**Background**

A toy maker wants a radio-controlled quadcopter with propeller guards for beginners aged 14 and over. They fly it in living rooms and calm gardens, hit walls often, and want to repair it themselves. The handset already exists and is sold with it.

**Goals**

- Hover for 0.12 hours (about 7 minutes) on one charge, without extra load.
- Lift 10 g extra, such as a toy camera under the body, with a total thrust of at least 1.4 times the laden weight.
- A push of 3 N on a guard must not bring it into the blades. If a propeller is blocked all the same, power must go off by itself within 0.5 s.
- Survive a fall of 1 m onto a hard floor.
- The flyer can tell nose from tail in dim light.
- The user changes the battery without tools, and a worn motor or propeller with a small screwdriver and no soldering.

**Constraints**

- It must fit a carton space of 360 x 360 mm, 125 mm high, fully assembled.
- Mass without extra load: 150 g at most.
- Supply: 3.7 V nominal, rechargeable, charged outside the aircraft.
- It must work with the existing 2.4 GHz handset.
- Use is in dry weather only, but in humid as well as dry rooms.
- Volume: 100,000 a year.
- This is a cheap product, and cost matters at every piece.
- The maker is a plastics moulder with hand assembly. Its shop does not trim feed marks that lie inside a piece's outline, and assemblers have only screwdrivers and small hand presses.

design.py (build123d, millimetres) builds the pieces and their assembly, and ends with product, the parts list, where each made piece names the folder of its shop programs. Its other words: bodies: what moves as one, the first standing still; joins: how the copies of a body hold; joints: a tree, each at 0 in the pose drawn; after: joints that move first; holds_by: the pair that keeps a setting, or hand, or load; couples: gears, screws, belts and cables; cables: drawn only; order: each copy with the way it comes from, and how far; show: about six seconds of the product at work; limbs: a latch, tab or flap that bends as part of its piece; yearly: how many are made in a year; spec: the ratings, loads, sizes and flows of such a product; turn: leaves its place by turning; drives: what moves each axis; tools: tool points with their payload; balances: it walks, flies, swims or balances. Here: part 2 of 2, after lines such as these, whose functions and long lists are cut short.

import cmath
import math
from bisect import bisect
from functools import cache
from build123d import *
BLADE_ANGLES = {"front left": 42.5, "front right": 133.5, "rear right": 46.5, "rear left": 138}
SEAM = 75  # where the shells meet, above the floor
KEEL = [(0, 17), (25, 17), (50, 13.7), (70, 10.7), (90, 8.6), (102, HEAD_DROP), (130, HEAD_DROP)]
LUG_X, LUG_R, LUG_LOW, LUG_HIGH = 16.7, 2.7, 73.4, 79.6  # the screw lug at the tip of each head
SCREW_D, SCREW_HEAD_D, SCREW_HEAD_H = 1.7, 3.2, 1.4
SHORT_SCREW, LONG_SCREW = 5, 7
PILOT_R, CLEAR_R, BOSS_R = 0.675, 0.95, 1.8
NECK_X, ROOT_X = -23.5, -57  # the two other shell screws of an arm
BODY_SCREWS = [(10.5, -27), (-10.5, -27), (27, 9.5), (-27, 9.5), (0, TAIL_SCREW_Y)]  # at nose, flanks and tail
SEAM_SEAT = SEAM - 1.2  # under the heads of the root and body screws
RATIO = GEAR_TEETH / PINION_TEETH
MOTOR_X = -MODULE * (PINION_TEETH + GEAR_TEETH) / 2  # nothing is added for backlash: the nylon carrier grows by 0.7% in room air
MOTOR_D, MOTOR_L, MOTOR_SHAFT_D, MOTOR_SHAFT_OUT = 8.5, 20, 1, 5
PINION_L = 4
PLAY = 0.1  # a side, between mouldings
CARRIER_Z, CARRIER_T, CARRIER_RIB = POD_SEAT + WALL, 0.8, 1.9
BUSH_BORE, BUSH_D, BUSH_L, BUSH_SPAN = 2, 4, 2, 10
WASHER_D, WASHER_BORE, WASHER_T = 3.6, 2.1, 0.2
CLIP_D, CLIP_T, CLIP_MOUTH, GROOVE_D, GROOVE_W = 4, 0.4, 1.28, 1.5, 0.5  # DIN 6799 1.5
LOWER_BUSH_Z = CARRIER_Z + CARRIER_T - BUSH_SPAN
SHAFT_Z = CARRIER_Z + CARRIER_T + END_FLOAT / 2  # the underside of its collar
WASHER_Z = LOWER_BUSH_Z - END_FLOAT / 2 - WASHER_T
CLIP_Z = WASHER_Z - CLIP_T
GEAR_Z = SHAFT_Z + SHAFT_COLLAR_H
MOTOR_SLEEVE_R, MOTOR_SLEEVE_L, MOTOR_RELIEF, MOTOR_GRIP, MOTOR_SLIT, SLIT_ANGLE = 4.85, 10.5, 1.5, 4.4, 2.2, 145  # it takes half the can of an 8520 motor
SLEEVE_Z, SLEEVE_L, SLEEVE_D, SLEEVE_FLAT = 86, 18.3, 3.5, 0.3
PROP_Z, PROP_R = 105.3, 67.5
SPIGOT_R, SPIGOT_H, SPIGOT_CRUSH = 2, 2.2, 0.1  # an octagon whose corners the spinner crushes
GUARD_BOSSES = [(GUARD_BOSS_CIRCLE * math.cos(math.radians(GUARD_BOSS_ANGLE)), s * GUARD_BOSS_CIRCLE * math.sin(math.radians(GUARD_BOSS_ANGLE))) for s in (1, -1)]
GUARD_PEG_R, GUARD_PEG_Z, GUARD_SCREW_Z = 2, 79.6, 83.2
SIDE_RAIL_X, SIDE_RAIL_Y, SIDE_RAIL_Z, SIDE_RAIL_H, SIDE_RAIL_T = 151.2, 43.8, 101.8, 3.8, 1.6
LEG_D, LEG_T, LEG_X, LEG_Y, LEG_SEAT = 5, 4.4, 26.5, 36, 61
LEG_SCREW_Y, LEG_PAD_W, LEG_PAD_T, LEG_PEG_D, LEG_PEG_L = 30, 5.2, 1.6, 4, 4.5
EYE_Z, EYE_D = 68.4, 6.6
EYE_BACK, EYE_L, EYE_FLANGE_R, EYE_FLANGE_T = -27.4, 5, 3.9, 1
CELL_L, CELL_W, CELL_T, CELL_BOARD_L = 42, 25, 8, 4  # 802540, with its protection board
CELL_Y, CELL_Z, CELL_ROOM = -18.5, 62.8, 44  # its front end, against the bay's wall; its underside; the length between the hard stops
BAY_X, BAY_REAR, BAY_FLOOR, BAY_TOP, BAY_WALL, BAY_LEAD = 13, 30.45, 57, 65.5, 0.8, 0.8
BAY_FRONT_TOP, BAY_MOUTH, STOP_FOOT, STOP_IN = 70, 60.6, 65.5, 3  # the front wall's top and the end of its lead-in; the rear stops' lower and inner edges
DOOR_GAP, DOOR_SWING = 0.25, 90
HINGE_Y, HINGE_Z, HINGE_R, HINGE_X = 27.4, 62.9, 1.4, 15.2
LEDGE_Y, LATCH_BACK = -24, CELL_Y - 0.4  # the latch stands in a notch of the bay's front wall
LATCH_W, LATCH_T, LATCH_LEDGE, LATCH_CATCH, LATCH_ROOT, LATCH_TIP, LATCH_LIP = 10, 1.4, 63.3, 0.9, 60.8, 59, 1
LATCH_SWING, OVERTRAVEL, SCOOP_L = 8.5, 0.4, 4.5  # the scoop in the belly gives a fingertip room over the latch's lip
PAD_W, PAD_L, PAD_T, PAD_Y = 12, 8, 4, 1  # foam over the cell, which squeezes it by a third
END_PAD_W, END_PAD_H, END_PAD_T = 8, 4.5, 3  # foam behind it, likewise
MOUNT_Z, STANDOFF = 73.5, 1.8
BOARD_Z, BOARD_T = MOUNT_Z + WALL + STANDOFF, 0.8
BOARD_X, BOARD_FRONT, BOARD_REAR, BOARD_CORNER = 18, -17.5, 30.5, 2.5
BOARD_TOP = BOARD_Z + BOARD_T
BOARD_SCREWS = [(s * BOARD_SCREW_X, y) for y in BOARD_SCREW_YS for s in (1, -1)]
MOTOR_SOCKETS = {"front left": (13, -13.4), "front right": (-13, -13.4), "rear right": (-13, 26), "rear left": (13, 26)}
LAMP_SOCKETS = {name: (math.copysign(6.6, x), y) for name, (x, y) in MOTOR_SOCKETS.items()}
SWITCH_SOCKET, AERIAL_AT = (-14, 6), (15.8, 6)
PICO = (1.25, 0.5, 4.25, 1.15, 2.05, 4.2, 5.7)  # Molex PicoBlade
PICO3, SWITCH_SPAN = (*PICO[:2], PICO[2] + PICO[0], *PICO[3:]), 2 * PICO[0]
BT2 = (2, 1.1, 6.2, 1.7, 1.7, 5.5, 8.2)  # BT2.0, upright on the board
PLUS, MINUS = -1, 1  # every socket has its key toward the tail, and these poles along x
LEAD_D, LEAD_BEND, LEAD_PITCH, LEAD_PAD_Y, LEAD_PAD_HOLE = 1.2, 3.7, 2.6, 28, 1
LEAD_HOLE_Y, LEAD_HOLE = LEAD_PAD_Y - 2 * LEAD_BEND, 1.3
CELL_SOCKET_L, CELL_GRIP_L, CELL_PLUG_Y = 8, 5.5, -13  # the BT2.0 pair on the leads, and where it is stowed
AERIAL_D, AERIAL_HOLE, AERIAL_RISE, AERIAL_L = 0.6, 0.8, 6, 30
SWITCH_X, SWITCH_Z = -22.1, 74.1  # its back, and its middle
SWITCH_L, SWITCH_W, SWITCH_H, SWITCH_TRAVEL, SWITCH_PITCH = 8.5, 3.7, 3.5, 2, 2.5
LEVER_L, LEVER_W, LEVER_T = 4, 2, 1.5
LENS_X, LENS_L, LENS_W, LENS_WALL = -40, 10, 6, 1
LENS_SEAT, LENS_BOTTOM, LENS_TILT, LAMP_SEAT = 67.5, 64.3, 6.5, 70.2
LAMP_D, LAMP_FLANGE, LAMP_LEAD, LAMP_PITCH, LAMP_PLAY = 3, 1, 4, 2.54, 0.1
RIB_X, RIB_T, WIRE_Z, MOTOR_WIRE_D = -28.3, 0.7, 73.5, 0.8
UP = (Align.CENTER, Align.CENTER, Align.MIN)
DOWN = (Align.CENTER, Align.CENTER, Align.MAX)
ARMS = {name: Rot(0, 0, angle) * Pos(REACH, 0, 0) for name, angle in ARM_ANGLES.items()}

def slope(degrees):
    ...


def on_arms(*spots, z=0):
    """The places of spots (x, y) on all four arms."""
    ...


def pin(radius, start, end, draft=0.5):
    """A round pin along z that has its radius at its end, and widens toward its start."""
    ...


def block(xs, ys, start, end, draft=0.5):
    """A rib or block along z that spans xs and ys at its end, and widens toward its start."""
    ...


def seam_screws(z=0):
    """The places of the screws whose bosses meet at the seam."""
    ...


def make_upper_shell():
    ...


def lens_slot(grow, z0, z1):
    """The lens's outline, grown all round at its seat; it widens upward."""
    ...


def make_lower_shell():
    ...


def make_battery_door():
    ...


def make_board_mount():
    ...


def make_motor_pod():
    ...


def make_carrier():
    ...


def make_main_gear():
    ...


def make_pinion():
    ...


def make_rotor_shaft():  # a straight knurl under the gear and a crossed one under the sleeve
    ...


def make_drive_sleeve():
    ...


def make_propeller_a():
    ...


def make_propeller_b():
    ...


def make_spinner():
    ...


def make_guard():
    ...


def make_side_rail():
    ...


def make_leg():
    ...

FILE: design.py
def make_nose_insert():
    r = EYE_D / 2 - PLAY
    with BuildPart() as insert:
        with BuildSketch(Plane.XZ):
            with BuildLine():
                back = [(r - 1.05, -EYE_FLANGE_T), (EYE_FLANGE_R, -EYE_FLANGE_T), (EYE_FLANGE_R, 0)]
                Polyline((0, EYE_L - 1), (r - 1.55, EYE_L - 1.4), (r - 1.15, EYE_L - 1.8), *back, (r, 0), (r - 0.05, EYE_L - 0.4), (r - 0.4, EYE_L), (r - 1, EYE_L), (r - 1.3, EYE_L - 0.4))
                TangentArc((0, EYE_L + 0.4), (r - 1.3, EYE_L - 0.4), tangent=(1, 0))
                Line((0, EYE_L + 0.4), (0, EYE_L - 1))
            make_face()
        revolve(axis=Axis.Z)
    return insert.part


def make_lamp_lens():
    def cup(grow, floor, top):
        with BuildPart() as part:
            add(lens_slot(grow, floor - 3, top))
            split(bisect_by=Plane((0, 0, floor), z_dir=(-slope(LENS_TILT), 0, 1)))
        return part.part

    with BuildPart() as lens:
        add(cup(0, LENS_BOTTOM, LENS_SEAT))
        add(lens_slot(0.8, LENS_SEAT, LENS_SEAT + LENS_WALL))
        add(cup(-LENS_WALL - 0.03, LENS_BOTTOM + LENS_WALL, SEAM), mode=Mode.SUBTRACT)
        add(pin(LAMP_D / 2 + LAMP_PLAY + LENS_WALL, LENS_BOTTOM + 0.7, LAMP_SEAT))
        key = LAMP_D / 2 + LAMP_PLAY + 0.02  # against the cathode flat of a T-1 lamp, whose leads then stand on both sides of the upper shell's finger
        add(block((-1.1, 1.1), (-key, -key - LENS_WALL - 0.1), LENS_BOTTOM + 0.9, LAMP_SEAT + LAMP_FLANGE - 0.1))
        add(pin((LAMP_D + LAMP_PLAY) / 2, LAMP_SEAT, LENS_BOTTOM + 1.3), mode=Mode.SUBTRACT)
    return lens.part


def pole(at, pitch, which):
    """Where the PLUS or MINUS pin of a socket lies; the board's pads and the wires' ends both come from this."""
    return at[0] + which * pitch / 2, at[1]


def board_holes():
    """(x, y, diameter) of the holes for the sockets' pins, the flying lead and the aerial."""
    pairs = [*((at, *BT2[:2]) for at in MOTOR_SOCKETS.values()), *((at, *PICO[:2]) for at in LAMP_SOCKETS.values()), (SWITCH_SOCKET, SWITCH_SPAN, PICO3[1]),
             ((0, LEAD_PAD_Y), LEAD_PITCH, LEAD_PAD_HOLE), ((0, LEAD_HOLE_Y), LEAD_PITCH, LEAD_HOLE)]
    return [*((*pole(at, pitch, which), d) for at, pitch, d in pairs for which in (PLUS, MINUS)), (*SWITCH_SOCKET, PICO3[1]), (*AERIAL_AT, AERIAL_HOLE)]


def make_control_board():
    with BuildPart() as board:
        with BuildSketch():
            with Locations((0, (BOARD_FRONT + BOARD_REAR) / 2)):
                RectangleRounded(2 * BOARD_X, BOARD_REAR - BOARD_FRONT, BOARD_CORNER)
            for x, y, d in (*board_holes(), *((*at, 2 * CLEAR_R) for at in BOARD_SCREWS)):
                with Locations((x, y)):
                    Circle(d / 2, mode=Mode.SUBTRACT)
        extrude(amount=BOARD_T)
    return board.part


# Bought parts


def tapping_screw(length):
    r, head = SCREW_D / 2, SCREW_HEAD_D / 2
    with BuildPart() as screw:
        with BuildSketch(Plane.XZ):
            Polygon((0, -length), (0.15, -length), (r, 1.36 - length), (r, 0), (head, 0), (head, 0.8), (1.1, SCREW_HEAD_H), (0, SCREW_HEAD_H), align=None)
        revolve(axis=Axis.Z)
        with Locations((0, 0, SCREW_HEAD_H)), PolarLocations(0, 2, angular_range=180):
            Box(1.7, 0.45, 0.9, align=DOWN, mode=Mode.SUBTRACT)
    return screw.part


def make_short_screw():
    return tapping_screw(SHORT_SCREW)


def make_long_screw():
    return tapping_screw(LONG_SCREW)


def make_bush():
    with BuildPart() as bush:
        Cylinder(BUSH_D / 2, BUSH_L, align=UP)
        chamfer(bush.edges().filter_by(GeomType.CIRCLE), 0.15)
        Hole(BUSH_BORE / 2)
    return bush.part


def make_thrust_washer():
    with BuildPart() as washer:
        Cylinder(WASHER_D / 2, WASHER_T, align=UP)
        Hole(WASHER_BORE / 2)
    return washer.part


def make_shaft_clip():
    with BuildPart() as clip:
        with BuildSketch():
            Circle(CLIP_D / 2)
            Circle(GROOVE_D / 2, mode=Mode.SUBTRACT)
            Rectangle(CLIP_D, CLIP_MOUTH, align=(Align.MAX, Align.CENTER), mode=Mode.SUBTRACT)
        extrude(amount=CLIP_T)
    return clip.part


def make_motor():
    with BuildPart() as can:
        Cylinder(MOTOR_D / 2, MOTOR_L, align=DOWN)
        fillet(can.edges().group_by(Axis.Z)[-1], 0.4)
        Cylinder(1.5, 0.5, align=UP)
        with Locations((0, 0, -MOTOR_L)):  # the rear cap lies inside the rim
            Cylinder(MOTOR_D / 2 - 0.5, 0.8, mode=Mode.SUBTRACT)
        with Locations((0, 0, 0.5)):
            Cylinder(MOTOR_SHAFT_D / 2 + 0.03, MOTOR_L - 1.5, align=DOWN, mode=Mode.SUBTRACT)
    return can.part


def make_motor_shaft():
    with BuildPart() as shaft:
        with Locations((0, 0, MOTOR_SHAFT_OUT)):
            Cylinder(MOTOR_SHAFT_D / 2, MOTOR_SHAFT_OUT + MOTOR_L - 3, align=DOWN)
        chamfer(shaft.edges().group_by(Axis.Z)[-1], 0.1)
        with Locations((0, 0, MOTOR_SHAFT_OUT - 0.5)), PolarLocations(MOTOR_SHAFT_D / 2 - 0.04, 10):  # straight knurl
            Box(0.1, 0.1, PINION_L - 1, rotation=(0, 0, 45), align=DOWN)
    return shaft.part


def make_cell():
    pouch = CELL_L - CELL_BOARD_L
    with BuildPart() as cell:
        Box(CELL_W, pouch, CELL_T, align=(Align.CENTER, Align.MIN, Align.MIN))
        fillet(cell.edges(), 1.2)
        with Locations((0, CELL_L, CELL_T / 2)):  # the protection board under its tape
            Box(CELL_W - 1.5, CELL_BOARD_L + 1, CELL_T - 2.6, align=(Align.CENTER, Align.MAX, Align.CENTER))
    return cell.part


def make_foam_pad():  # drawn as the cell squeezes it
    with BuildPart() as pad:
        Box(PAD_W, PAD_L, MOUNT_Z - CELL_Z - CELL_T + 0.4, align=DOWN)
    return pad.part


def make_end_pad():  # drawn as the cell squeezes it
    with BuildPart() as pad:
        Box(END_PAD_W, CELL_ROOM - CELL_L + 0.4, END_PAD_H, align=(Align.CENTER, Align.MAX, Align.MIN))
    return pad.part


def make_lamp():
    with BuildPart() as lamp:
        Cylinder(LAMP_D / 2 + 0.4, LAMP_FLANGE, align=UP)
        split(bisect_by=Plane.ZX.offset(LAMP_D / 2 + 0.02), keep=Keep.BOTTOM)  # the flat lies at the cathode's lead
        Cylinder(LAMP_D / 2, 5.2, align=UP)
        fillet(lamp.edges().group_by(Axis.Z)[-1], LAMP_D / 2 - 0.1)
        with GridLocations(0, LAMP_PITCH, 1, 2):
            Box(0.5, 0.5, LAMP_LEAD, align=DOWN)
    return lamp.part


def make_switch():
    with BuildPart() as body:
        Box(SWITCH_L, SWITCH_W, SWITCH_H, align=UP)
        with Locations((0, 0, SWITCH_H)):
            Box(LEVER_W + SWITCH_TRAVEL, LEVER_T + 0.2, 1, align=DOWN, mode=Mode.SUBTRACT)
        with GridLocations(SWITCH_PITCH, 0, 3, 1):
            Box(0.6, 0.4, 3.2, align=DOWN)
    return body.part


def make_switch_lever():
    with BuildPart() as lever:
        with Locations((-SWITCH_TRAVEL / 2, 0, SWITCH_H - 0.95)):
            Box(LEVER_W, LEVER_T, LEVER_L + 0.95, align=UP)
    return lever.part


def socket(kind, poles=2):
    pitch, hole, width, before, behind, height, _ = kind
    with BuildPart() as part:
        with Locations((0, (behind - before) / 2)):
            Box(width, before + behind, height, align=UP)
            with Locations((0, 0, 1.2)):
                Box(width - 1, before + behind - 1, height, align=UP, mode=Mode.SUBTRACT)
        with Locations((0, behind, 2)):  # keyway
            Box(pitch, 1.2, height, align=UP, mode=Mode.SUBTRACT)
        with GridLocations(pitch, 0, poles, 1):
            Cylinder(hole / 2 - 0.05, BOARD_T + 1, align=DOWN)
    return part.part


def plug(kind):
    pitch, _, width, before, behind, height, mated = kind
    with BuildPart() as part:
        with Locations((0, (behind - before) / 2, 1.2)):
            Box(width - 1, before + behind - 1, mated - 1.2, align=UP)
        with Locations((0, (behind - before) / 2, mated)):  # grip
            Box(width, before + behind - 0.6, 0.8, align=DOWN)
        with Locations((0, behind - 0.4, 2.2)):  # key
            Box(pitch - 0.2, 0.8, height - 2.2, align=UP)
    return part.part


def make_motor_socket():
    return socket(BT2)


def make_motor_plug():
    return plug(BT2)


def make_signal_socket():
    return socket(PICO)


def make_signal_plug():
    return plug(PICO)


def make_switch_socket():
    return socket(PICO3, poles=3)


def make_switch_plug():
    return plug(PICO3)


def make_cell_socket():
    pitch, _, width, before, behind, height, _ = BT2
    with BuildPart() as part:
        Box(width, before + behind, CELL_SOCKET_L, align=UP)
        with Locations((0, 0, CELL_SOCKET_L)):
            Box(width - 1, before + behind - 1, height - 1.2, align=DOWN, mode=Mode.SUBTRACT)
            with Locations((0, behind)):  # keyway
                Box(pitch, 1.2, height - 2, align=DOWN, mode=Mode.SUBTRACT)
    return part.part


def make_cell_plug():
    pitch, _, width, before, behind, height, _ = BT2
    with BuildPart() as part, Locations((0, 0, CELL_SOCKET_L)):
        Box(width, before + behind, CELL_GRIP_L, align=UP)
        Box(width - 1, before + behind - 1, height - 1.2, align=DOWN)
        with Locations((0, behind - 0.4)):  # key
            Box(pitch - 0.2, 0.8, height - 2.2, align=DOWN)
    return part.part


def make_aerial():
    with BuildPart() as aerial:
        with BuildLine() as path:
            FilletPolyline((0, 0, -BOARD_T - 0.5), (0, 0, AERIAL_RISE), (AERIAL_RISE - AERIAL_L, 0, AERIAL_RISE), radius=2)
        with BuildSketch(Plane.XY.offset(-BOARD_T - 0.5)):
            Circle(AERIAL_D / 2)
        sweep(path=path.line)
    return aerial.part


FLIP = Rot(180, 0, 0)
SIDE_RAILS = [Rot(0, 0, angle) * Pos(SIDE_RAIL_X, 0, SIDE_RAIL_Z) for angle in (0, 90, 180, 270)]
SPINS = {name: Pos(arm.position) * Rot(0, 0, BLADE_ANGLES[name]) for name, arm in ARMS.items()}
CLOCKWISE, ANTICLOCKWISE = ("front left", "rear right"), ("front right", "rear left")
FRONT, REAR = ("front left", "front right"), ("rear right", "rear left")
SWITCH_AT = Location(Plane((SWITCH_X, 0, SWITCH_Z), x_dir=(0, 1, 0), z_dir=(-1, 0, 0)))
LAMP_AT = Pos(LENS_X, 0, LAMP_SEAT + LAMP_FLANGE) * FLIP
CELL_PLUG_X, CELL_PLUG_Z = (CELL_SOCKET_L + CELL_GRIP_L) / 2, CELL_Z + CELL_T + BT2[3]
CELL_PLUG_AT = Location(Plane((-CELL_PLUG_X, CELL_PLUG_Y, CELL_PLUG_Z), x_dir=(0, 1, 0), z_dir=(1, 0, 0)))  # tucked in over the cell

if __name__ == "__main__":
    pod, carrier, gear, pinion, shaft, sleeve = make_motor_pod(), make_carrier(), make_main_gear(), make_pinion(), make_rotor_shaft(), make_drive_sleeve()
    propeller_a, propeller_b, spinner, guard, leg, lens = make_propeller_a(), make_propeller_b(), make_spinner(), make_guard(), make_leg(), make_lamp_lens()
    motor, motor_shaft, bush, washer, clip, lamp = make_motor(), make_motor_shaft(), make_bush(), make_thrust_washer(), make_shaft_clip(), make_lamp()
    short_screw, long_screw, end_pad, side_rail = make_short_screw(), make_long_screw(), make_end_pad(), make_side_rail()
    motor_socket, motor_plug, signal_socket, signal_plug = make_motor_socket(), make_motor_plug(), make_signal_socket(), make_signal_plug()
    assembly = Compound(children=[
        Location((0, 0, 0)) * make_lower_shell(),  # Lower shell-1
        Location((0, 0, 0)) * make_upper_shell(),  # Upper shell-1
        Location((0, 0, 0)) * make_battery_door(),  # Battery door-1
        Location((0, 0, MOUNT_Z)) * make_board_mount(),  # Board mount-1
        Location((0, EYE_BACK, EYE_Z), (90, 0, 0)) * make_nose_insert(),  # Nose insert-1
        *[Rot(0, 0, angle) * leg for angle in (0, 180)],  # Leg
        *[arm * pod for arm in ARMS.values()],  # Motor pod
        *[arm * guard for arm in ARMS.values()],  # Guard
        *[place * side_rail for place in SIDE_RAILS],  # Side rail
        *[place * carrier for place in on_arms((0, 0), z=CARRIER_Z)],  # Carrier
        *[place * bush for place in on_arms((0, 0), z=LOWER_BUSH_Z)],  # Bush
        *[place * bush for place in on_arms((0, 0), z=LOWER_BUSH_Z + BUSH_SPAN - BUSH_L)],  # Bush
        *[place * washer for place in on_arms((0, 0), z=WASHER_Z)],  # Thrust washer
        *[place * clip for place in on_arms((0, 0), z=CLIP_Z)],  # Shaft clip
        *[place * shaft for place in on_arms((0, 0), z=SHAFT_Z)],  # Rotor shaft
        *[place * gear for place in on_arms((0, 0), z=GEAR_Z)],  # Main gear
        *[place * motor for place in on_arms((MOTOR_X, 0), z=CARRIER_Z)],  # Motor
        *[place * motor_shaft for place in on_arms((MOTOR_X, 0), z=CARRIER_Z)],  # Motor shaft
        *[place * pinion for place in on_arms((MOTOR_X, 0), z=CARRIER_Z + MOTOR_SHAFT_OUT - PINION_L)],  # Pinion
        *[spin * Pos(0, 0, SLEEVE_Z) * sleeve for spin in SPINS.values()],  # Drive sleeve
        *[SPINS[name] * Pos(0, 0, PROP_Z) * propeller_a for name in CLOCKWISE],  # Propeller A
        *[SPINS[name] * Pos(0, 0, PROP_Z) * propeller_b for name in ANTICLOCKWISE],  # Propeller B
        *[spin * Pos(0, 0, PROP_Z) * spinner for spin in SPINS.values()],  # Spinner
        *[place * lens for place in on_arms((LENS_X, 0))],  # Lamp lens
        *[ARMS[name] * LAMP_AT * lamp for name in FRONT],  # Green lamp
        *[ARMS[name] * LAMP_AT * lamp for name in REAR],  # Red lamp
        Location((0, 0, BOARD_Z)) * make_control_board(),  # Control board-1
        Location((*AERIAL_AT, BOARD_TOP)) * make_aerial(),  # Aerial-1
        *[Pos(*at, BOARD_TOP) * motor_socket for at in MOTOR_SOCKETS.values()],  # Motor socket
        *[Pos(*at, BOARD_TOP) * motor_plug for at in MOTOR_SOCKETS.values()],  # Motor plug
        *[Pos(*at, BOARD_TOP) * signal_socket for at in LAMP_SOCKETS.values()],  # Signal socket
        *[Pos(*at, BOARD_TOP) * signal_plug for at in LAMP_SOCKETS.values()],  # Signal plug
        Location((*SWITCH_SOCKET, BOARD_TOP)) * make_switch_socket(),  # Switch socket-1
        Location((*SWITCH_SOCKET, BOARD_TOP)) * make_switch_plug(),  # Switch plug-1
        CELL_PLUG_AT * make_cell_socket(),  # Cell socket-1
        CELL_PLUG_AT * make_cell_plug(),  # Cell plug-1
        Location((0, CELL_Y, CELL_Z)) * make_cell(),  # Cell-1
        Location((0, PAD_Y, MOUNT_Z)) * make_foam_pad(),  # Foam pad-1
        *[Pos(side * (STOP_IN + 0.5 + END_PAD_W / 2), CELL_Y + CELL_ROOM - 0.04, STOP_FOOT + 0.2) * end_pad for side in (1, -1)],  # End pad
        SWITCH_AT * make_switch(),  # Switch-1
        SWITCH_AT * make_switch_lever(),  # Switch lever-1
        *[place * FLIP * short_screw for place in on_arms((LUG_X, 0), z=LUG_LOW)],  # Short screw
        *[place * FLIP * short_screw for place in seam_screws(SEAM_SEAT)],  # Short screw
        *[Pos(x * LEG_X, y * LEG_SCREW_Y, LEG_SEAT - LEG_PAD_T) * FLIP * short_screw for x in (1, -1) for y in (1, -1)],  # Short screw
        *[place * Pos(0, y, SIDE_RAIL_T) * short_screw for place in SIDE_RAILS for y in (SIDE_RAIL_Y, -SIDE_RAIL_Y)],  # Short screw
        *[place * FLIP * long_screw for place in on_arms((NECK_X, 0), z=CARRIER_Z - 1)],  # Long screw
        *[Pos(*at, BOARD_TOP) * long_screw for at in BOARD_SCREWS],  # Long screw
        *[place * long_screw for place in on_arms(*GUARD_BOSSES, z=GUARD_SCREW_Z)],  # Long screw
        *[spin * Pos(0, 0, PROP_Z + SPIGOT_H) * long_screw for spin in SPINS.values()],  # Long screw
    ])


def copies(piece, first=1, last=4):
    return [f"{piece}-{n}" for n in range(first, last + 1)]


def waypoint(place, at, way):
    """A point of a wire and its direction, both given at place."""
    spot = (place * Pos(at)).position
    ahead = (place * Pos(Vector(at) + Vector(way).normalized())).position - spot
    return ["frame", [round(v, 2) for v in spot], [round(v, 3) for v in ahead]]


def into_plug(name, at, kind, which):
    """The last stretch of a wire: from the root of an arm over the board and down to the PLUS or MINUS pole of its plug."""
    end = Vector(*pole(at, kind[0], which), BOARD_TOP + kind[6])
    inward = (Vector(at) - ARMS[name].position * 0.45).normalized()
    crest = Vector(end.X, end.Y, BOARD_TOP + BT2[6] + 3.4 + 0.5 * which) - inward * 3.5
    return [waypoint(Pos(), crest, inward), waypoint(Pos(), end, (0, 0, -1))]


def motor_wire(name, which):
    """From the motor's rear cap round under it, up the carrier's slit, and along the arm through the ribs' notches."""
    rear, slit, across, lane = CARRIER_Z - MOTOR_L, (MOTOR_D + MOTOR_WIRE_D) / 2 + 0.05, which * (MOTOR_WIRE_D / 2 + 0.05), WIRE_Z + 0.5 * which
    motor = ARMS[name] * Location((MOTOR_X, 0, 0), (0, 0, SLIT_ANGLE))
    pod = [((-0.5, 2 * across, rear + 0.4), (0, 0, -1)), ((slit / 2 - 0.25, 1.5 * across, rear - 2.5), (1, 0, 0)), ((slit, across, rear), (0, 0, 1)), ((slit, across, CARRIER_Z - 0.3), (0, 0, 1))]
    arm = [((MOTOR_X - 7.5, 3.4, lane), (-1, 0, 0)), ((NECK_X, 3.2, lane), (-1, 0, 0)), ((LENS_X, 3.2, lane), (-1, 0, 0)), ((ROOT_X, 3.7, lane), (-1, 0, 0)), ((ROOT_X - 9, 3.7, lane + 3), (-1, 0, 0.6))]
    return [*(waypoint(motor, *point) for point in pod), *(waypoint(ARMS[name], *point) for point in arm), *into_plug(name, MOTOR_SOCKETS[name], BT2, which)]


def lamp_wire(name, which):
    lead, tip = -which * LAMP_PITCH / 2, LAMP_SEAT + LAMP_FLANGE + LAMP_LEAD
    way = [((LENS_X, lead, tip), (0, 0, 1)), ((LENS_X - 3, 1.5 * lead, tip + 2.2), (-1, -which * 0.25, 0)), ((ROOT_X, -which * 5.2, WIRE_Z + 0.7), (-1, 0, 0))]
    return [*(waypoint(ARMS[name], *point) for point in way), *into_plug(name, LAMP_SOCKETS[name], PICO, which)]


def switch_wire(which):
    """The cell's plus goes to the rear pin, which the lever joins to the middle one when it is slid toward the tail."""
    (x, y), top = pole(SWITCH_SOCKET, SWITCH_SPAN, which), BOARD_TOP + PICO3[6]
    start = (SWITCH_X + 2.2, SWITCH_PITCH * (which == PLUS), SWITCH_Z + 0.3)
    way = [(start, (0, 0, 1)), ((start[0], start[1] + 1, top - 2), (0.1, 0.3, 1)), (((start[0] + x) / 2, (start[1] + 1 + y) / 2 + 0.5, top + 2.6), (1, 0.6, 0)), ((x, y, top), (0, 0, -1))]
    return [waypoint(Pos(), *point) for point in way]


def into_cell_plug(side, which):
    """Along one side of the cell's back, past the foam, and into that end of the connector; the plus lead runs outside."""
    lane, y = side * (CELL_PLUG_X + LEAD_BEND + 0.7 - 0.7 * which), CELL_PLUG_Y + which * BT2[0] / 2
    return [((lane, PAD_Y + PAD_L / 2 - which, CELL_PLUG_Z), (0, -1, 0)), ((lane, y + abs(lane) - CELL_PLUG_X, CELL_PLUG_Z), (0, -1, 0)), ((side * CELL_PLUG_X, y, CELL_PLUG_Z), (-side, 0, 0))]


def flying_lead(which):
    """From its pad over the board, down through the plain hole, and on for over 40 mm: the socket hangs 25 mm clear of the open bay."""
    x, _ = pole((0, 0), LEAD_PITCH, which)
    way = [((x, LEAD_PAD_Y, BOARD_TOP), (0, 0, 1)), ((x, LEAD_PAD_Y - LEAD_BEND, BOARD_TOP + LEAD_BEND), (0, -1, 0)), ((x, LEAD_HOLE_Y, BOARD_TOP), (0, 0, -1)), ((x, LEAD_HOLE_Y, BOARD_Z), (0, 0, -1)),
           ((x - 0.6 * LEAD_BEND, LEAD_HOLE_Y - 0.8 * LEAD_BEND, CELL_PLUG_Z), (-0.6, -0.8, 0))]
    return [waypoint(Pos(), *point) for point in (*way, *into_cell_plug(-1, which))]


def cell_wire(which):
    """From the cell's end up between the rear stops and over its back."""
    x, end, level = -which * BT2[0] / 2 + 1.3, CELL_Y + CELL_L, CELL_PLUG_Z - LEAD_BEND
    way = [((x, end, level - LEAD_BEND), (0, 1, 0)), ((x, end + LEAD_BEND, level), (0, 0, 1)), ((x, end, CELL_PLUG_Z), (0, -1, 0)), ((x + 3, end - 7, CELL_PLUG_Z), (0.6, -0.8, 0))]
    return [waypoint(Pos(), *point) for point in (*way, *into_cell_plug(1, which))]


NUMBERS = {name: n for n, name in enumerate(ARMS, 1)}
PROPELLERS = {**dict(zip(CLOCKWISE, copies("Propeller A"))), **dict(zip(ANTICLOCKWISE, copies("Propeller B")))}
PADS, SHELL_SCREWS = ["Foam pad-1", *copies("End pad", 1, 2)], 2 * len(ARMS) + len(BODY_SCREWS)
LAMPS = [*copies("Green lamp", 1, 2), *copies("Red lamp", 1, 2)]
SHELL_BLACK, BLADE_GREY = "#303032 plastic", "#4a4a4c plastic"
MOTOR = "coreless motor 8.5 x 20, knurled shaft 1, 3.7 V, 2.2 A, 52000 rpm"
SWITCH = "slide switch SPDT, 8.5 x 3.7, 2 mm travel, lever 4, 0.5 A"
MOTOR_PLUG, CELL_PLUG = (f"BT2.0 connector {where}, keyed, 2 poles, 2.0 pitch, 9 A, 15 A for a short time" for where in ("for a board", "on leads"))
SIGNAL_PLUG, SWITCH_PLUG = (f"Molex PicoBlade connector, {poles} poles, 1.25 pitch, 1 A" for poles in (2, 3))
FULL_RPM = 5600  # at 3.7 V: 7 mN m, 2 A and 55 g of thrust a rotor; it hovers at 4370
ABOVE, BELOW = [0, 0, 1], [0, 0, -1]


def drive_group(n):
    return {"group": f"drive {n}", "steps": [
        {"put": [f"Carrier-{n}"]},
        {"put": [f"Bush-{n}"], "from": BELOW, "travel": 10},
        {"put": [f"Bush-{n + 4}"], "from": ABOVE, "travel": 10},
        {"put": [f"@shaft {n}"], "from": ABOVE, "travel": 20},
        {"put": [f"Thrust washer-{n}"], "from": BELOW, "travel": 10},
        {"put": [f"Shaft clip-{n}"], "from": waypoint(list(ARMS.values())[n - 1], (0, 0, 0), (1, 0, 0))[2], "travel": 6},
        {"put": [f"@motor {n}"], "from": BELOW, "travel": 25}]}

product = {
    "name": "Toy quadcopter with propeller guards",
    "yearly": 100000,
    "pieces": {
        # High-gloss impact PP, like guards and legs: it springs back from a crash
        "Upper shell": {"folder": "upper_shell", "material": "PP", "finish": SHELL_BLACK},
        "Lower shell": {"folder": "lower_shell", "material": "PP", "finish": SHELL_BLACK},
        "Battery door": {"folder": "battery_door", "material": "ABS", "finish": SHELL_BLACK},
        "Board mount": {"folder": "board_mount", "material": "ABS", "finish": SHELL_BLACK},
        "Motor pod": {"folder": "motor_pod", "material": "PP", "finish": SHELL_BLACK},
        "Nose insert": {"folder": "nose_insert", "material": "PC", "finish": "#0c0c10 plastic"},
        "Lamp lens": {"folder": "lamp_lens", "material": "PC", "finish": "clear"},
        "Leg": {"folder": "leg", "material": "PP", "finish": SHELL_BLACK},
        "Guard": {"folder": "guard", "material": "PP", "finish": SHELL_BLACK},
        "Side rail": {"folder": "side_rail", "material": "PP", "finish": SHELL_BLACK},
        "Propeller A": {"folder": "propeller_a", "material": "PP", "finish": BLADE_GREY},
        "Propeller B": {"folder": "propeller_b", "material": "PP", "finish": BLADE_GREY},
        "Spinner": {"folder": "spinner", "material": "ABS", "finish": "chrome"},  # metallised in a vacuum
        "Carrier": {"folder": "carrier", "material": "PA6", "finish": "black plastic"},
        "Main gear": {"folder": "main_gear", "material": "acetal (POM)", "finish": "white plastic"},
        "Pinion": {"folder": "pinion", "material": "PA6", "finish": "white plastic"},
        "Drive sleeve": {"folder": "drive_sleeve", "material": "acetal (POM)", "finish": "white plastic"},
        "Rotor shaft": {"folder": "rotor_shaft", "material": "stainless steel 420", "finish": "stainless steel"},
        "Control board": {"folder": "control_board", "material": "FR4", "finish": "green"},
        "Motor": {"bought": MOTOR, "material": "steel, nickel plated", "finish": "nickel", "grams": 4.9},
        "Motor shaft": {"bought": MOTOR, "material": "stainless steel", "finish": "steel", "grams": 0.18},
        "Bush": {"bought": "sintered bronze bush 2 x 4 x 2, oiled", "material": "sintered bronze", "finish": "bronze", "grams": 0.12},
        "Thrust washer": {"bought": "shim washer 2.1 x 3.6 x 0.2", "material": "stainless steel", "finish": "steel", "grams": 0.01},
        "Shaft clip": {"bought": f"DIN6799 {GROOVE_D}"},
        "Cell": {"bought": "lithium polymer pouch cell 802540, 3.7 V, 650 mAh, 25C, with protection board and thermistor", "material": "aluminium foil", "finish": "aluminium", "grams": 17},
        "Foam pad": {"bought": f"self-adhesive soft foam pad {PAD_W} x {PAD_L} x {PAD_T}", "material": "foam", "finish": "black foam", "grams": 0.02},
        "End pad": {"bought": f"self-adhesive soft foam pad {END_PAD_W} x {END_PAD_H} x {END_PAD_T}", "material": "foam", "finish": "black foam", "grams": 0.01},
        "Green lamp": {"bought": "LED 3", "finish": "green plastic"},
        "Red lamp": {"bought": "LED 3", "finish": "red plastic"},
        "Switch": {"bought": SWITCH, "material": "zinc steel", "finish": "zinc steel", "grams": 0.24},
        "Switch lever": {"bought": SWITCH, "material": "pom", "finish": "black plastic", "grams": 0.04},
        "Motor socket": {"bought": MOTOR_PLUG, "material": "PA66", "finish": "white plastic", "grams": 0.2},
        "Motor plug": {"bought": MOTOR_PLUG, "material": "PA66", "finish": "white plastic", "grams": 0.2},
        "Signal socket": {"bought": SIGNAL_PLUG, "material": "PA66", "finish": "ivory plastic", "grams": 0.05},
        "Signal plug": {"bought": SIGNAL_PLUG, "material": "PA66", "finish": "ivory plastic", "grams": 0.03},
        "Switch socket": {"bought": SWITCH_PLUG, "material": "PA66", "finish": "ivory plastic", "grams": 0.07},
        "Switch plug": {"bought": SWITCH_PLUG, "material": "PA66", "finish": "ivory plastic", "grams": 0.04},
        "Cell socket": {"bought": CELL_PLUG, "material": "PA66", "finish": "white plastic", "grams": 0.2},
        "Cell plug": {"bought": CELL_PLUG, "material": "PA66", "finish": "white plastic", "grams": 0.2},
        "Aerial": {"bought": "insulated wire aerial, 2.4 GHz, 0.6 x 30", "material": "copper", "finish": "black plastic", "grams": 0.03},
        "Short screw": {"bought": f"TAPPING {SCREW_D}x{SHORT_SCREW}", "finish": "blackened steel"},
        "Long screw": {"bought": f"TAPPING {SCREW_D}x{LONG_SCREW}", "finish": "blackened steel"},
    },
    "bodies": {
        "frame": ["Lower shell-1"],
        **{f"{name} rotor": [PROPELLERS[name], *(f"{piece}-{n}" for piece in ("Rotor shaft", "Thrust washer", "Shaft clip", "Main gear", "Drive sleeve", "Spinner")), f"Long screw-{n + 16}"] for name, n in NUMBERS.items()},
        **{f"{name} motor": [f"Motor shaft-{n}", f"Pinion-{n}"] for name, n in NUMBERS.items()},
        "door": ["Battery door-1"],
        "switch": ["Switch lever-1"],
    },
    "joins": [
        *([f"{a}-{n}", f"{b}-{n}", "press"] for n in NUMBERS.values() for a, b in (("Pinion", "Motor shaft"), ("Main gear", "Rotor shaft"), ("Drive sleeve", "Rotor shaft"), ("Motor", "Carrier"), ("Bush", "Carrier"))),
        *([f"Bush-{n + 4}", f"Carrier-{n}", "press"] for n in NUMBERS.values()),
        *([f"Spinner-{n}", PROPELLERS[name], "press"] for name, n in NUMBERS.items()),
        *([carrier, "Upper shell-1", "press"] for carrier in copies("Carrier")),
        *([pad, "Board mount-1", "glue"] for pad in PADS),
        *([piece, "Control board-1", "solder"] for piece in ("Aerial-1", *copies("Motor socket"), *copies("Signal socket"), "Switch socket-1")),
    ],
    "joints": [
        *({"name": f"{name} rotor", "type": "hinge", "on": "frame", "moves": f"{name} rotor", "at": list((arm * Pos(0, 0, CARRIER_Z)).position), "axis": BELOW if name in CLOCKWISE else ABOVE} for name, arm in ARMS.items()),
        *({"name": f"{name} motor", "type": "hinge", "on": "frame", "moves": f"{name} motor", "at": list((arm * Pos(MOTOR_X, 0, CARRIER_Z)).position), "axis": BELOW if name in CLOCKWISE else ABOVE} for name, arm in ARMS.items()),
        {"name": "door", "type": "hinge", "on": "frame", "moves": "door", "at": [0, HINGE_Y, HINGE_Z], "axis": [1, 0, 0], "range": [0, DOOR_SWING], "after": {"latch": LATCH_SWING}, "holds_by": ["latch", "Lower shell-1"]},
        {"name": "switch", "type": "slide", "on": "frame", "moves": "switch", "at": [SWITCH_X - SWITCH_H, 0, SWITCH_Z], "axis": [0, 1, 0], "range": [0, SWITCH_TRAVEL], "holds_by": ["Switch lever-1", "Switch-1"]},
    ],
    "limbs": [{"name": "latch", "of": "Battery door-1", "box": [[-LATCH_W / 2 - 0.2, LEDGE_Y - 1.2, LATCH_TIP - 0.5], [LATCH_W / 2 + 0.2, LATCH_BACK - LATCH_T - 0.7, MOUNT_Z - OVERTRAVEL - LATCH_T - 0.25]],
               "at": [0, LATCH_BACK - 1.5 * LATCH_T - 1.15, MOUNT_Z - OVERTRAVEL - LATCH_T], "axis": [1, 0, 0], "range": [0, LATCH_SWING]}],
    "couples": [{"follows": f"{name} motor", "drive": f"{name} rotor", "ratio": -RATIO, "between": [f"Pinion-{n}", f"Main gear-{n}"]} for name, n in NUMBERS.items()],
    "drives": [{"joint": f"{name} rotor", "by": [f"Motor-{n}", f"Motor shaft-{n}"], "rated": 0.005, "peak": 0.012, "speed": FULL_RPM * 6} for name, n in NUMBERS.items()],
    "tools": [{"on": "Lower shell-1", "at": [0, 0, SEAM - KEEL[0][1]], "payload_kg": 0.01}],
    "balances": True,
    # Rail VBAT: the cell, 3.7 V, 4.2 A in hover, 8 A at full throttle and briefly 14 A, through its protection board, 24 AWG leads, the BT2.0 pair and the flying lead to J10; feeds motors and lamps.
    # Rail +3V0: regulator U4 behind the switch, 3.0 V, 40 mA; feeds controller U1, inertial sensor U2 and radio U3.
    # Motors 1 to 4: 2 A each at full throttle, low-side transistors Q1 to Q4 (5 A) with flyback diodes, two 26 AWG wires each to the BT2.0 sockets J1 to J4.
    # Each transistor stands on a shunt that U1 reads in every pulse: it holds the motor to 3.4 A (12 mN m), and cuts all four when one stays for 0.3 s at or above 3.4 A times its throttle, as a blocked rotor does.
    # Lamps 1 to 4: 10 mA each, transistor Q5, two wires each (yellow is plus) to the PicoBlade sockets J5 to J8.
    # Switch: two wires to the outer poles of the three-pole PicoBlade socket J9. Switched off, the controller is dead and pull-down resistors cut all four motors. There are no brakes or encoders.
    "cables": [
        *({"d": MOTOR_WIRE_D, "finish": f"{colour} plastic", "through": motor_wire(name, which)} for name in ARMS for which, colour in zip((PLUS, MINUS), ("white", "black") if name in CLOCKWISE else ("red", "blue"))),
        *({"d": 0.5, "finish": f"{colour} plastic", "through": lamp_wire(name, which)} for name in ARMS for which, colour in ((PLUS, "yellow"), (MINUS, "black"))),
        *({"d": 0.5, "finish": "red plastic", "through": switch_wire(which)} for which in (PLUS, MINUS)),
        *({"d": LEAD_D, "finish": f"{colour} rubber", "through": lead(which)} for lead in (flying_lead, cell_wire) for which, colour in ((PLUS, "red"), (MINUS, "black"))),
    ],
    "order": [
        {"put": ["Lower shell-1"]},
        {"put": ["Nose insert-1"], "path": [[0, EYE_L + 0.6, 0], [0, 0, 20]]},
        {"put": copies("Lamp lens"), "from": ABOVE, "travel": 20},
        {"put": LAMPS, "from": ABOVE, "travel": 15},
        {"put": ["Battery door-1"], "turn": {"at": [0, LEDGE_Y, BAY_TOP - 1], "axis": [1, 0, 0], "angle": 6}, "path": [[0, 0.7, 0], [0, 0, 25]]},  # the latch's lip goes in first
        {"put": copies("Motor pod"), "from": ABOVE, "travel": 35},
        {"put": ["Switch-1", "Switch lever-1"], "from": ABOVE, "travel": 10},
        *(step for n in NUMBERS.values() for step in (
            {"group": f"motor {n}", "steps": [{"put": [f"Motor-{n}", f"Motor shaft-{n}"]}, {"put": [f"Pinion-{n}"], "from": ABOVE, "travel": 10}]},
            {"group": f"shaft {n}", "steps": [{"put": [f"Rotor shaft-{n}"]}, {"put": [f"Main gear-{n}"], "from": ABOVE, "travel": 25}, {"put": [f"Drive sleeve-{n}"], "from": ABOVE, "travel": 15}]},
            drive_group(n),
            {"put": [f"@drive {n}"], "from": ABOVE, "travel": 30})),
        # The user mates the pair outside, tucks it in and lays the cell on it through the open door; the works put all three in from above
        {"put": ["Cell-1"], "from": ABOVE, "travel": 20},
        {"group": "mount", "steps": [{"put": ["Board mount-1"]}, {"put": PADS[:1], "from": BELOW, "travel": 10}, {"put": PADS[1:], "from": [0, -1, 0], "travel": 5}]},
        {"put": ["@mount"], "from": ABOVE, "travel": 20},
        {"group": "pair", "steps": [{"put": ["Cell socket-1"]}, {"put": ["Cell plug-1"], "from": [1, 0, 0], "travel": 6}]},
        {"put": ["@pair"], "from": ABOVE, "travel": 15},
        {"group": "board", "steps": [
            {"put": ["Control board-1"]},
            {"put": [*copies("Motor socket"), *copies("Signal socket"), "Switch socket-1", "Aerial-1"], "from": ABOVE, "travel": 10}]},
        {"put": ["@board"], "from": ABOVE, "travel": 20},
        {"put": copies("Long screw", 5, 8), "from": ABOVE, "travel": 20},
        {"put": [*copies("Motor plug"), *copies("Signal plug"), "Switch plug-1"], "from": ABOVE, "travel": 15},
        {"put": ["Upper shell-1"], "from": ABOVE, "travel": 40},
        {"put": [*copies("Short screw", 1, SHELL_SCREWS), *copies("Long screw")], "from": BELOW, "travel": 25},
        {"put": copies("Leg", 1, 2), "from": BELOW, "travel": 15},
        {"put": copies("Short screw", SHELL_SCREWS + 1, SHELL_SCREWS + 4), "from": BELOW, "travel": 10},
        {"put": copies("Guard"), "from": ABOVE, "travel": 30},
        {"put": copies("Long screw", 9, 16), "from": ABOVE, "travel": 25},
        {"put": copies("Side rail"), "from": ABOVE, "travel": 15},
        {"put": copies("Short screw", SHELL_SCREWS + 5, SHELL_SCREWS + 12), "from": ABOVE, "travel": 10},
        {"put": list(PROPELLERS.values()), "from": ABOVE, "travel": 30},
        {"put": copies("Long screw", 17, 20), "from": ABOVE, "travel": 10},  # the sleeve's flat takes the torque, and the formed thread locks the screw
        {"put": copies("Spinner"), "from": ABOVE, "travel": 10},
    ],
    "show": [
        {"move": {"switch": SWITCH_TRAVEL}, "seconds": 0.4},
        {"light": True, "seconds": 0.4},
        {"move": {f"{name} rotor": 360 for name in ARMS}, "seconds": 1.2},
        {"move": {f"{name} rotor": 2160 for name in ARMS}, "seconds": 2.2, "steady": True},
        {"move": {f"{name} rotor": 4320 if name in CLOCKWISE else 3240 for name in ARMS}, "seconds": 2, "steady": True},
    ],
    "spec": {"size": [324, 324, 112], "grams": 112, "volts": 3.7, "watts": 15.7, "run_hours": 0.12},
}
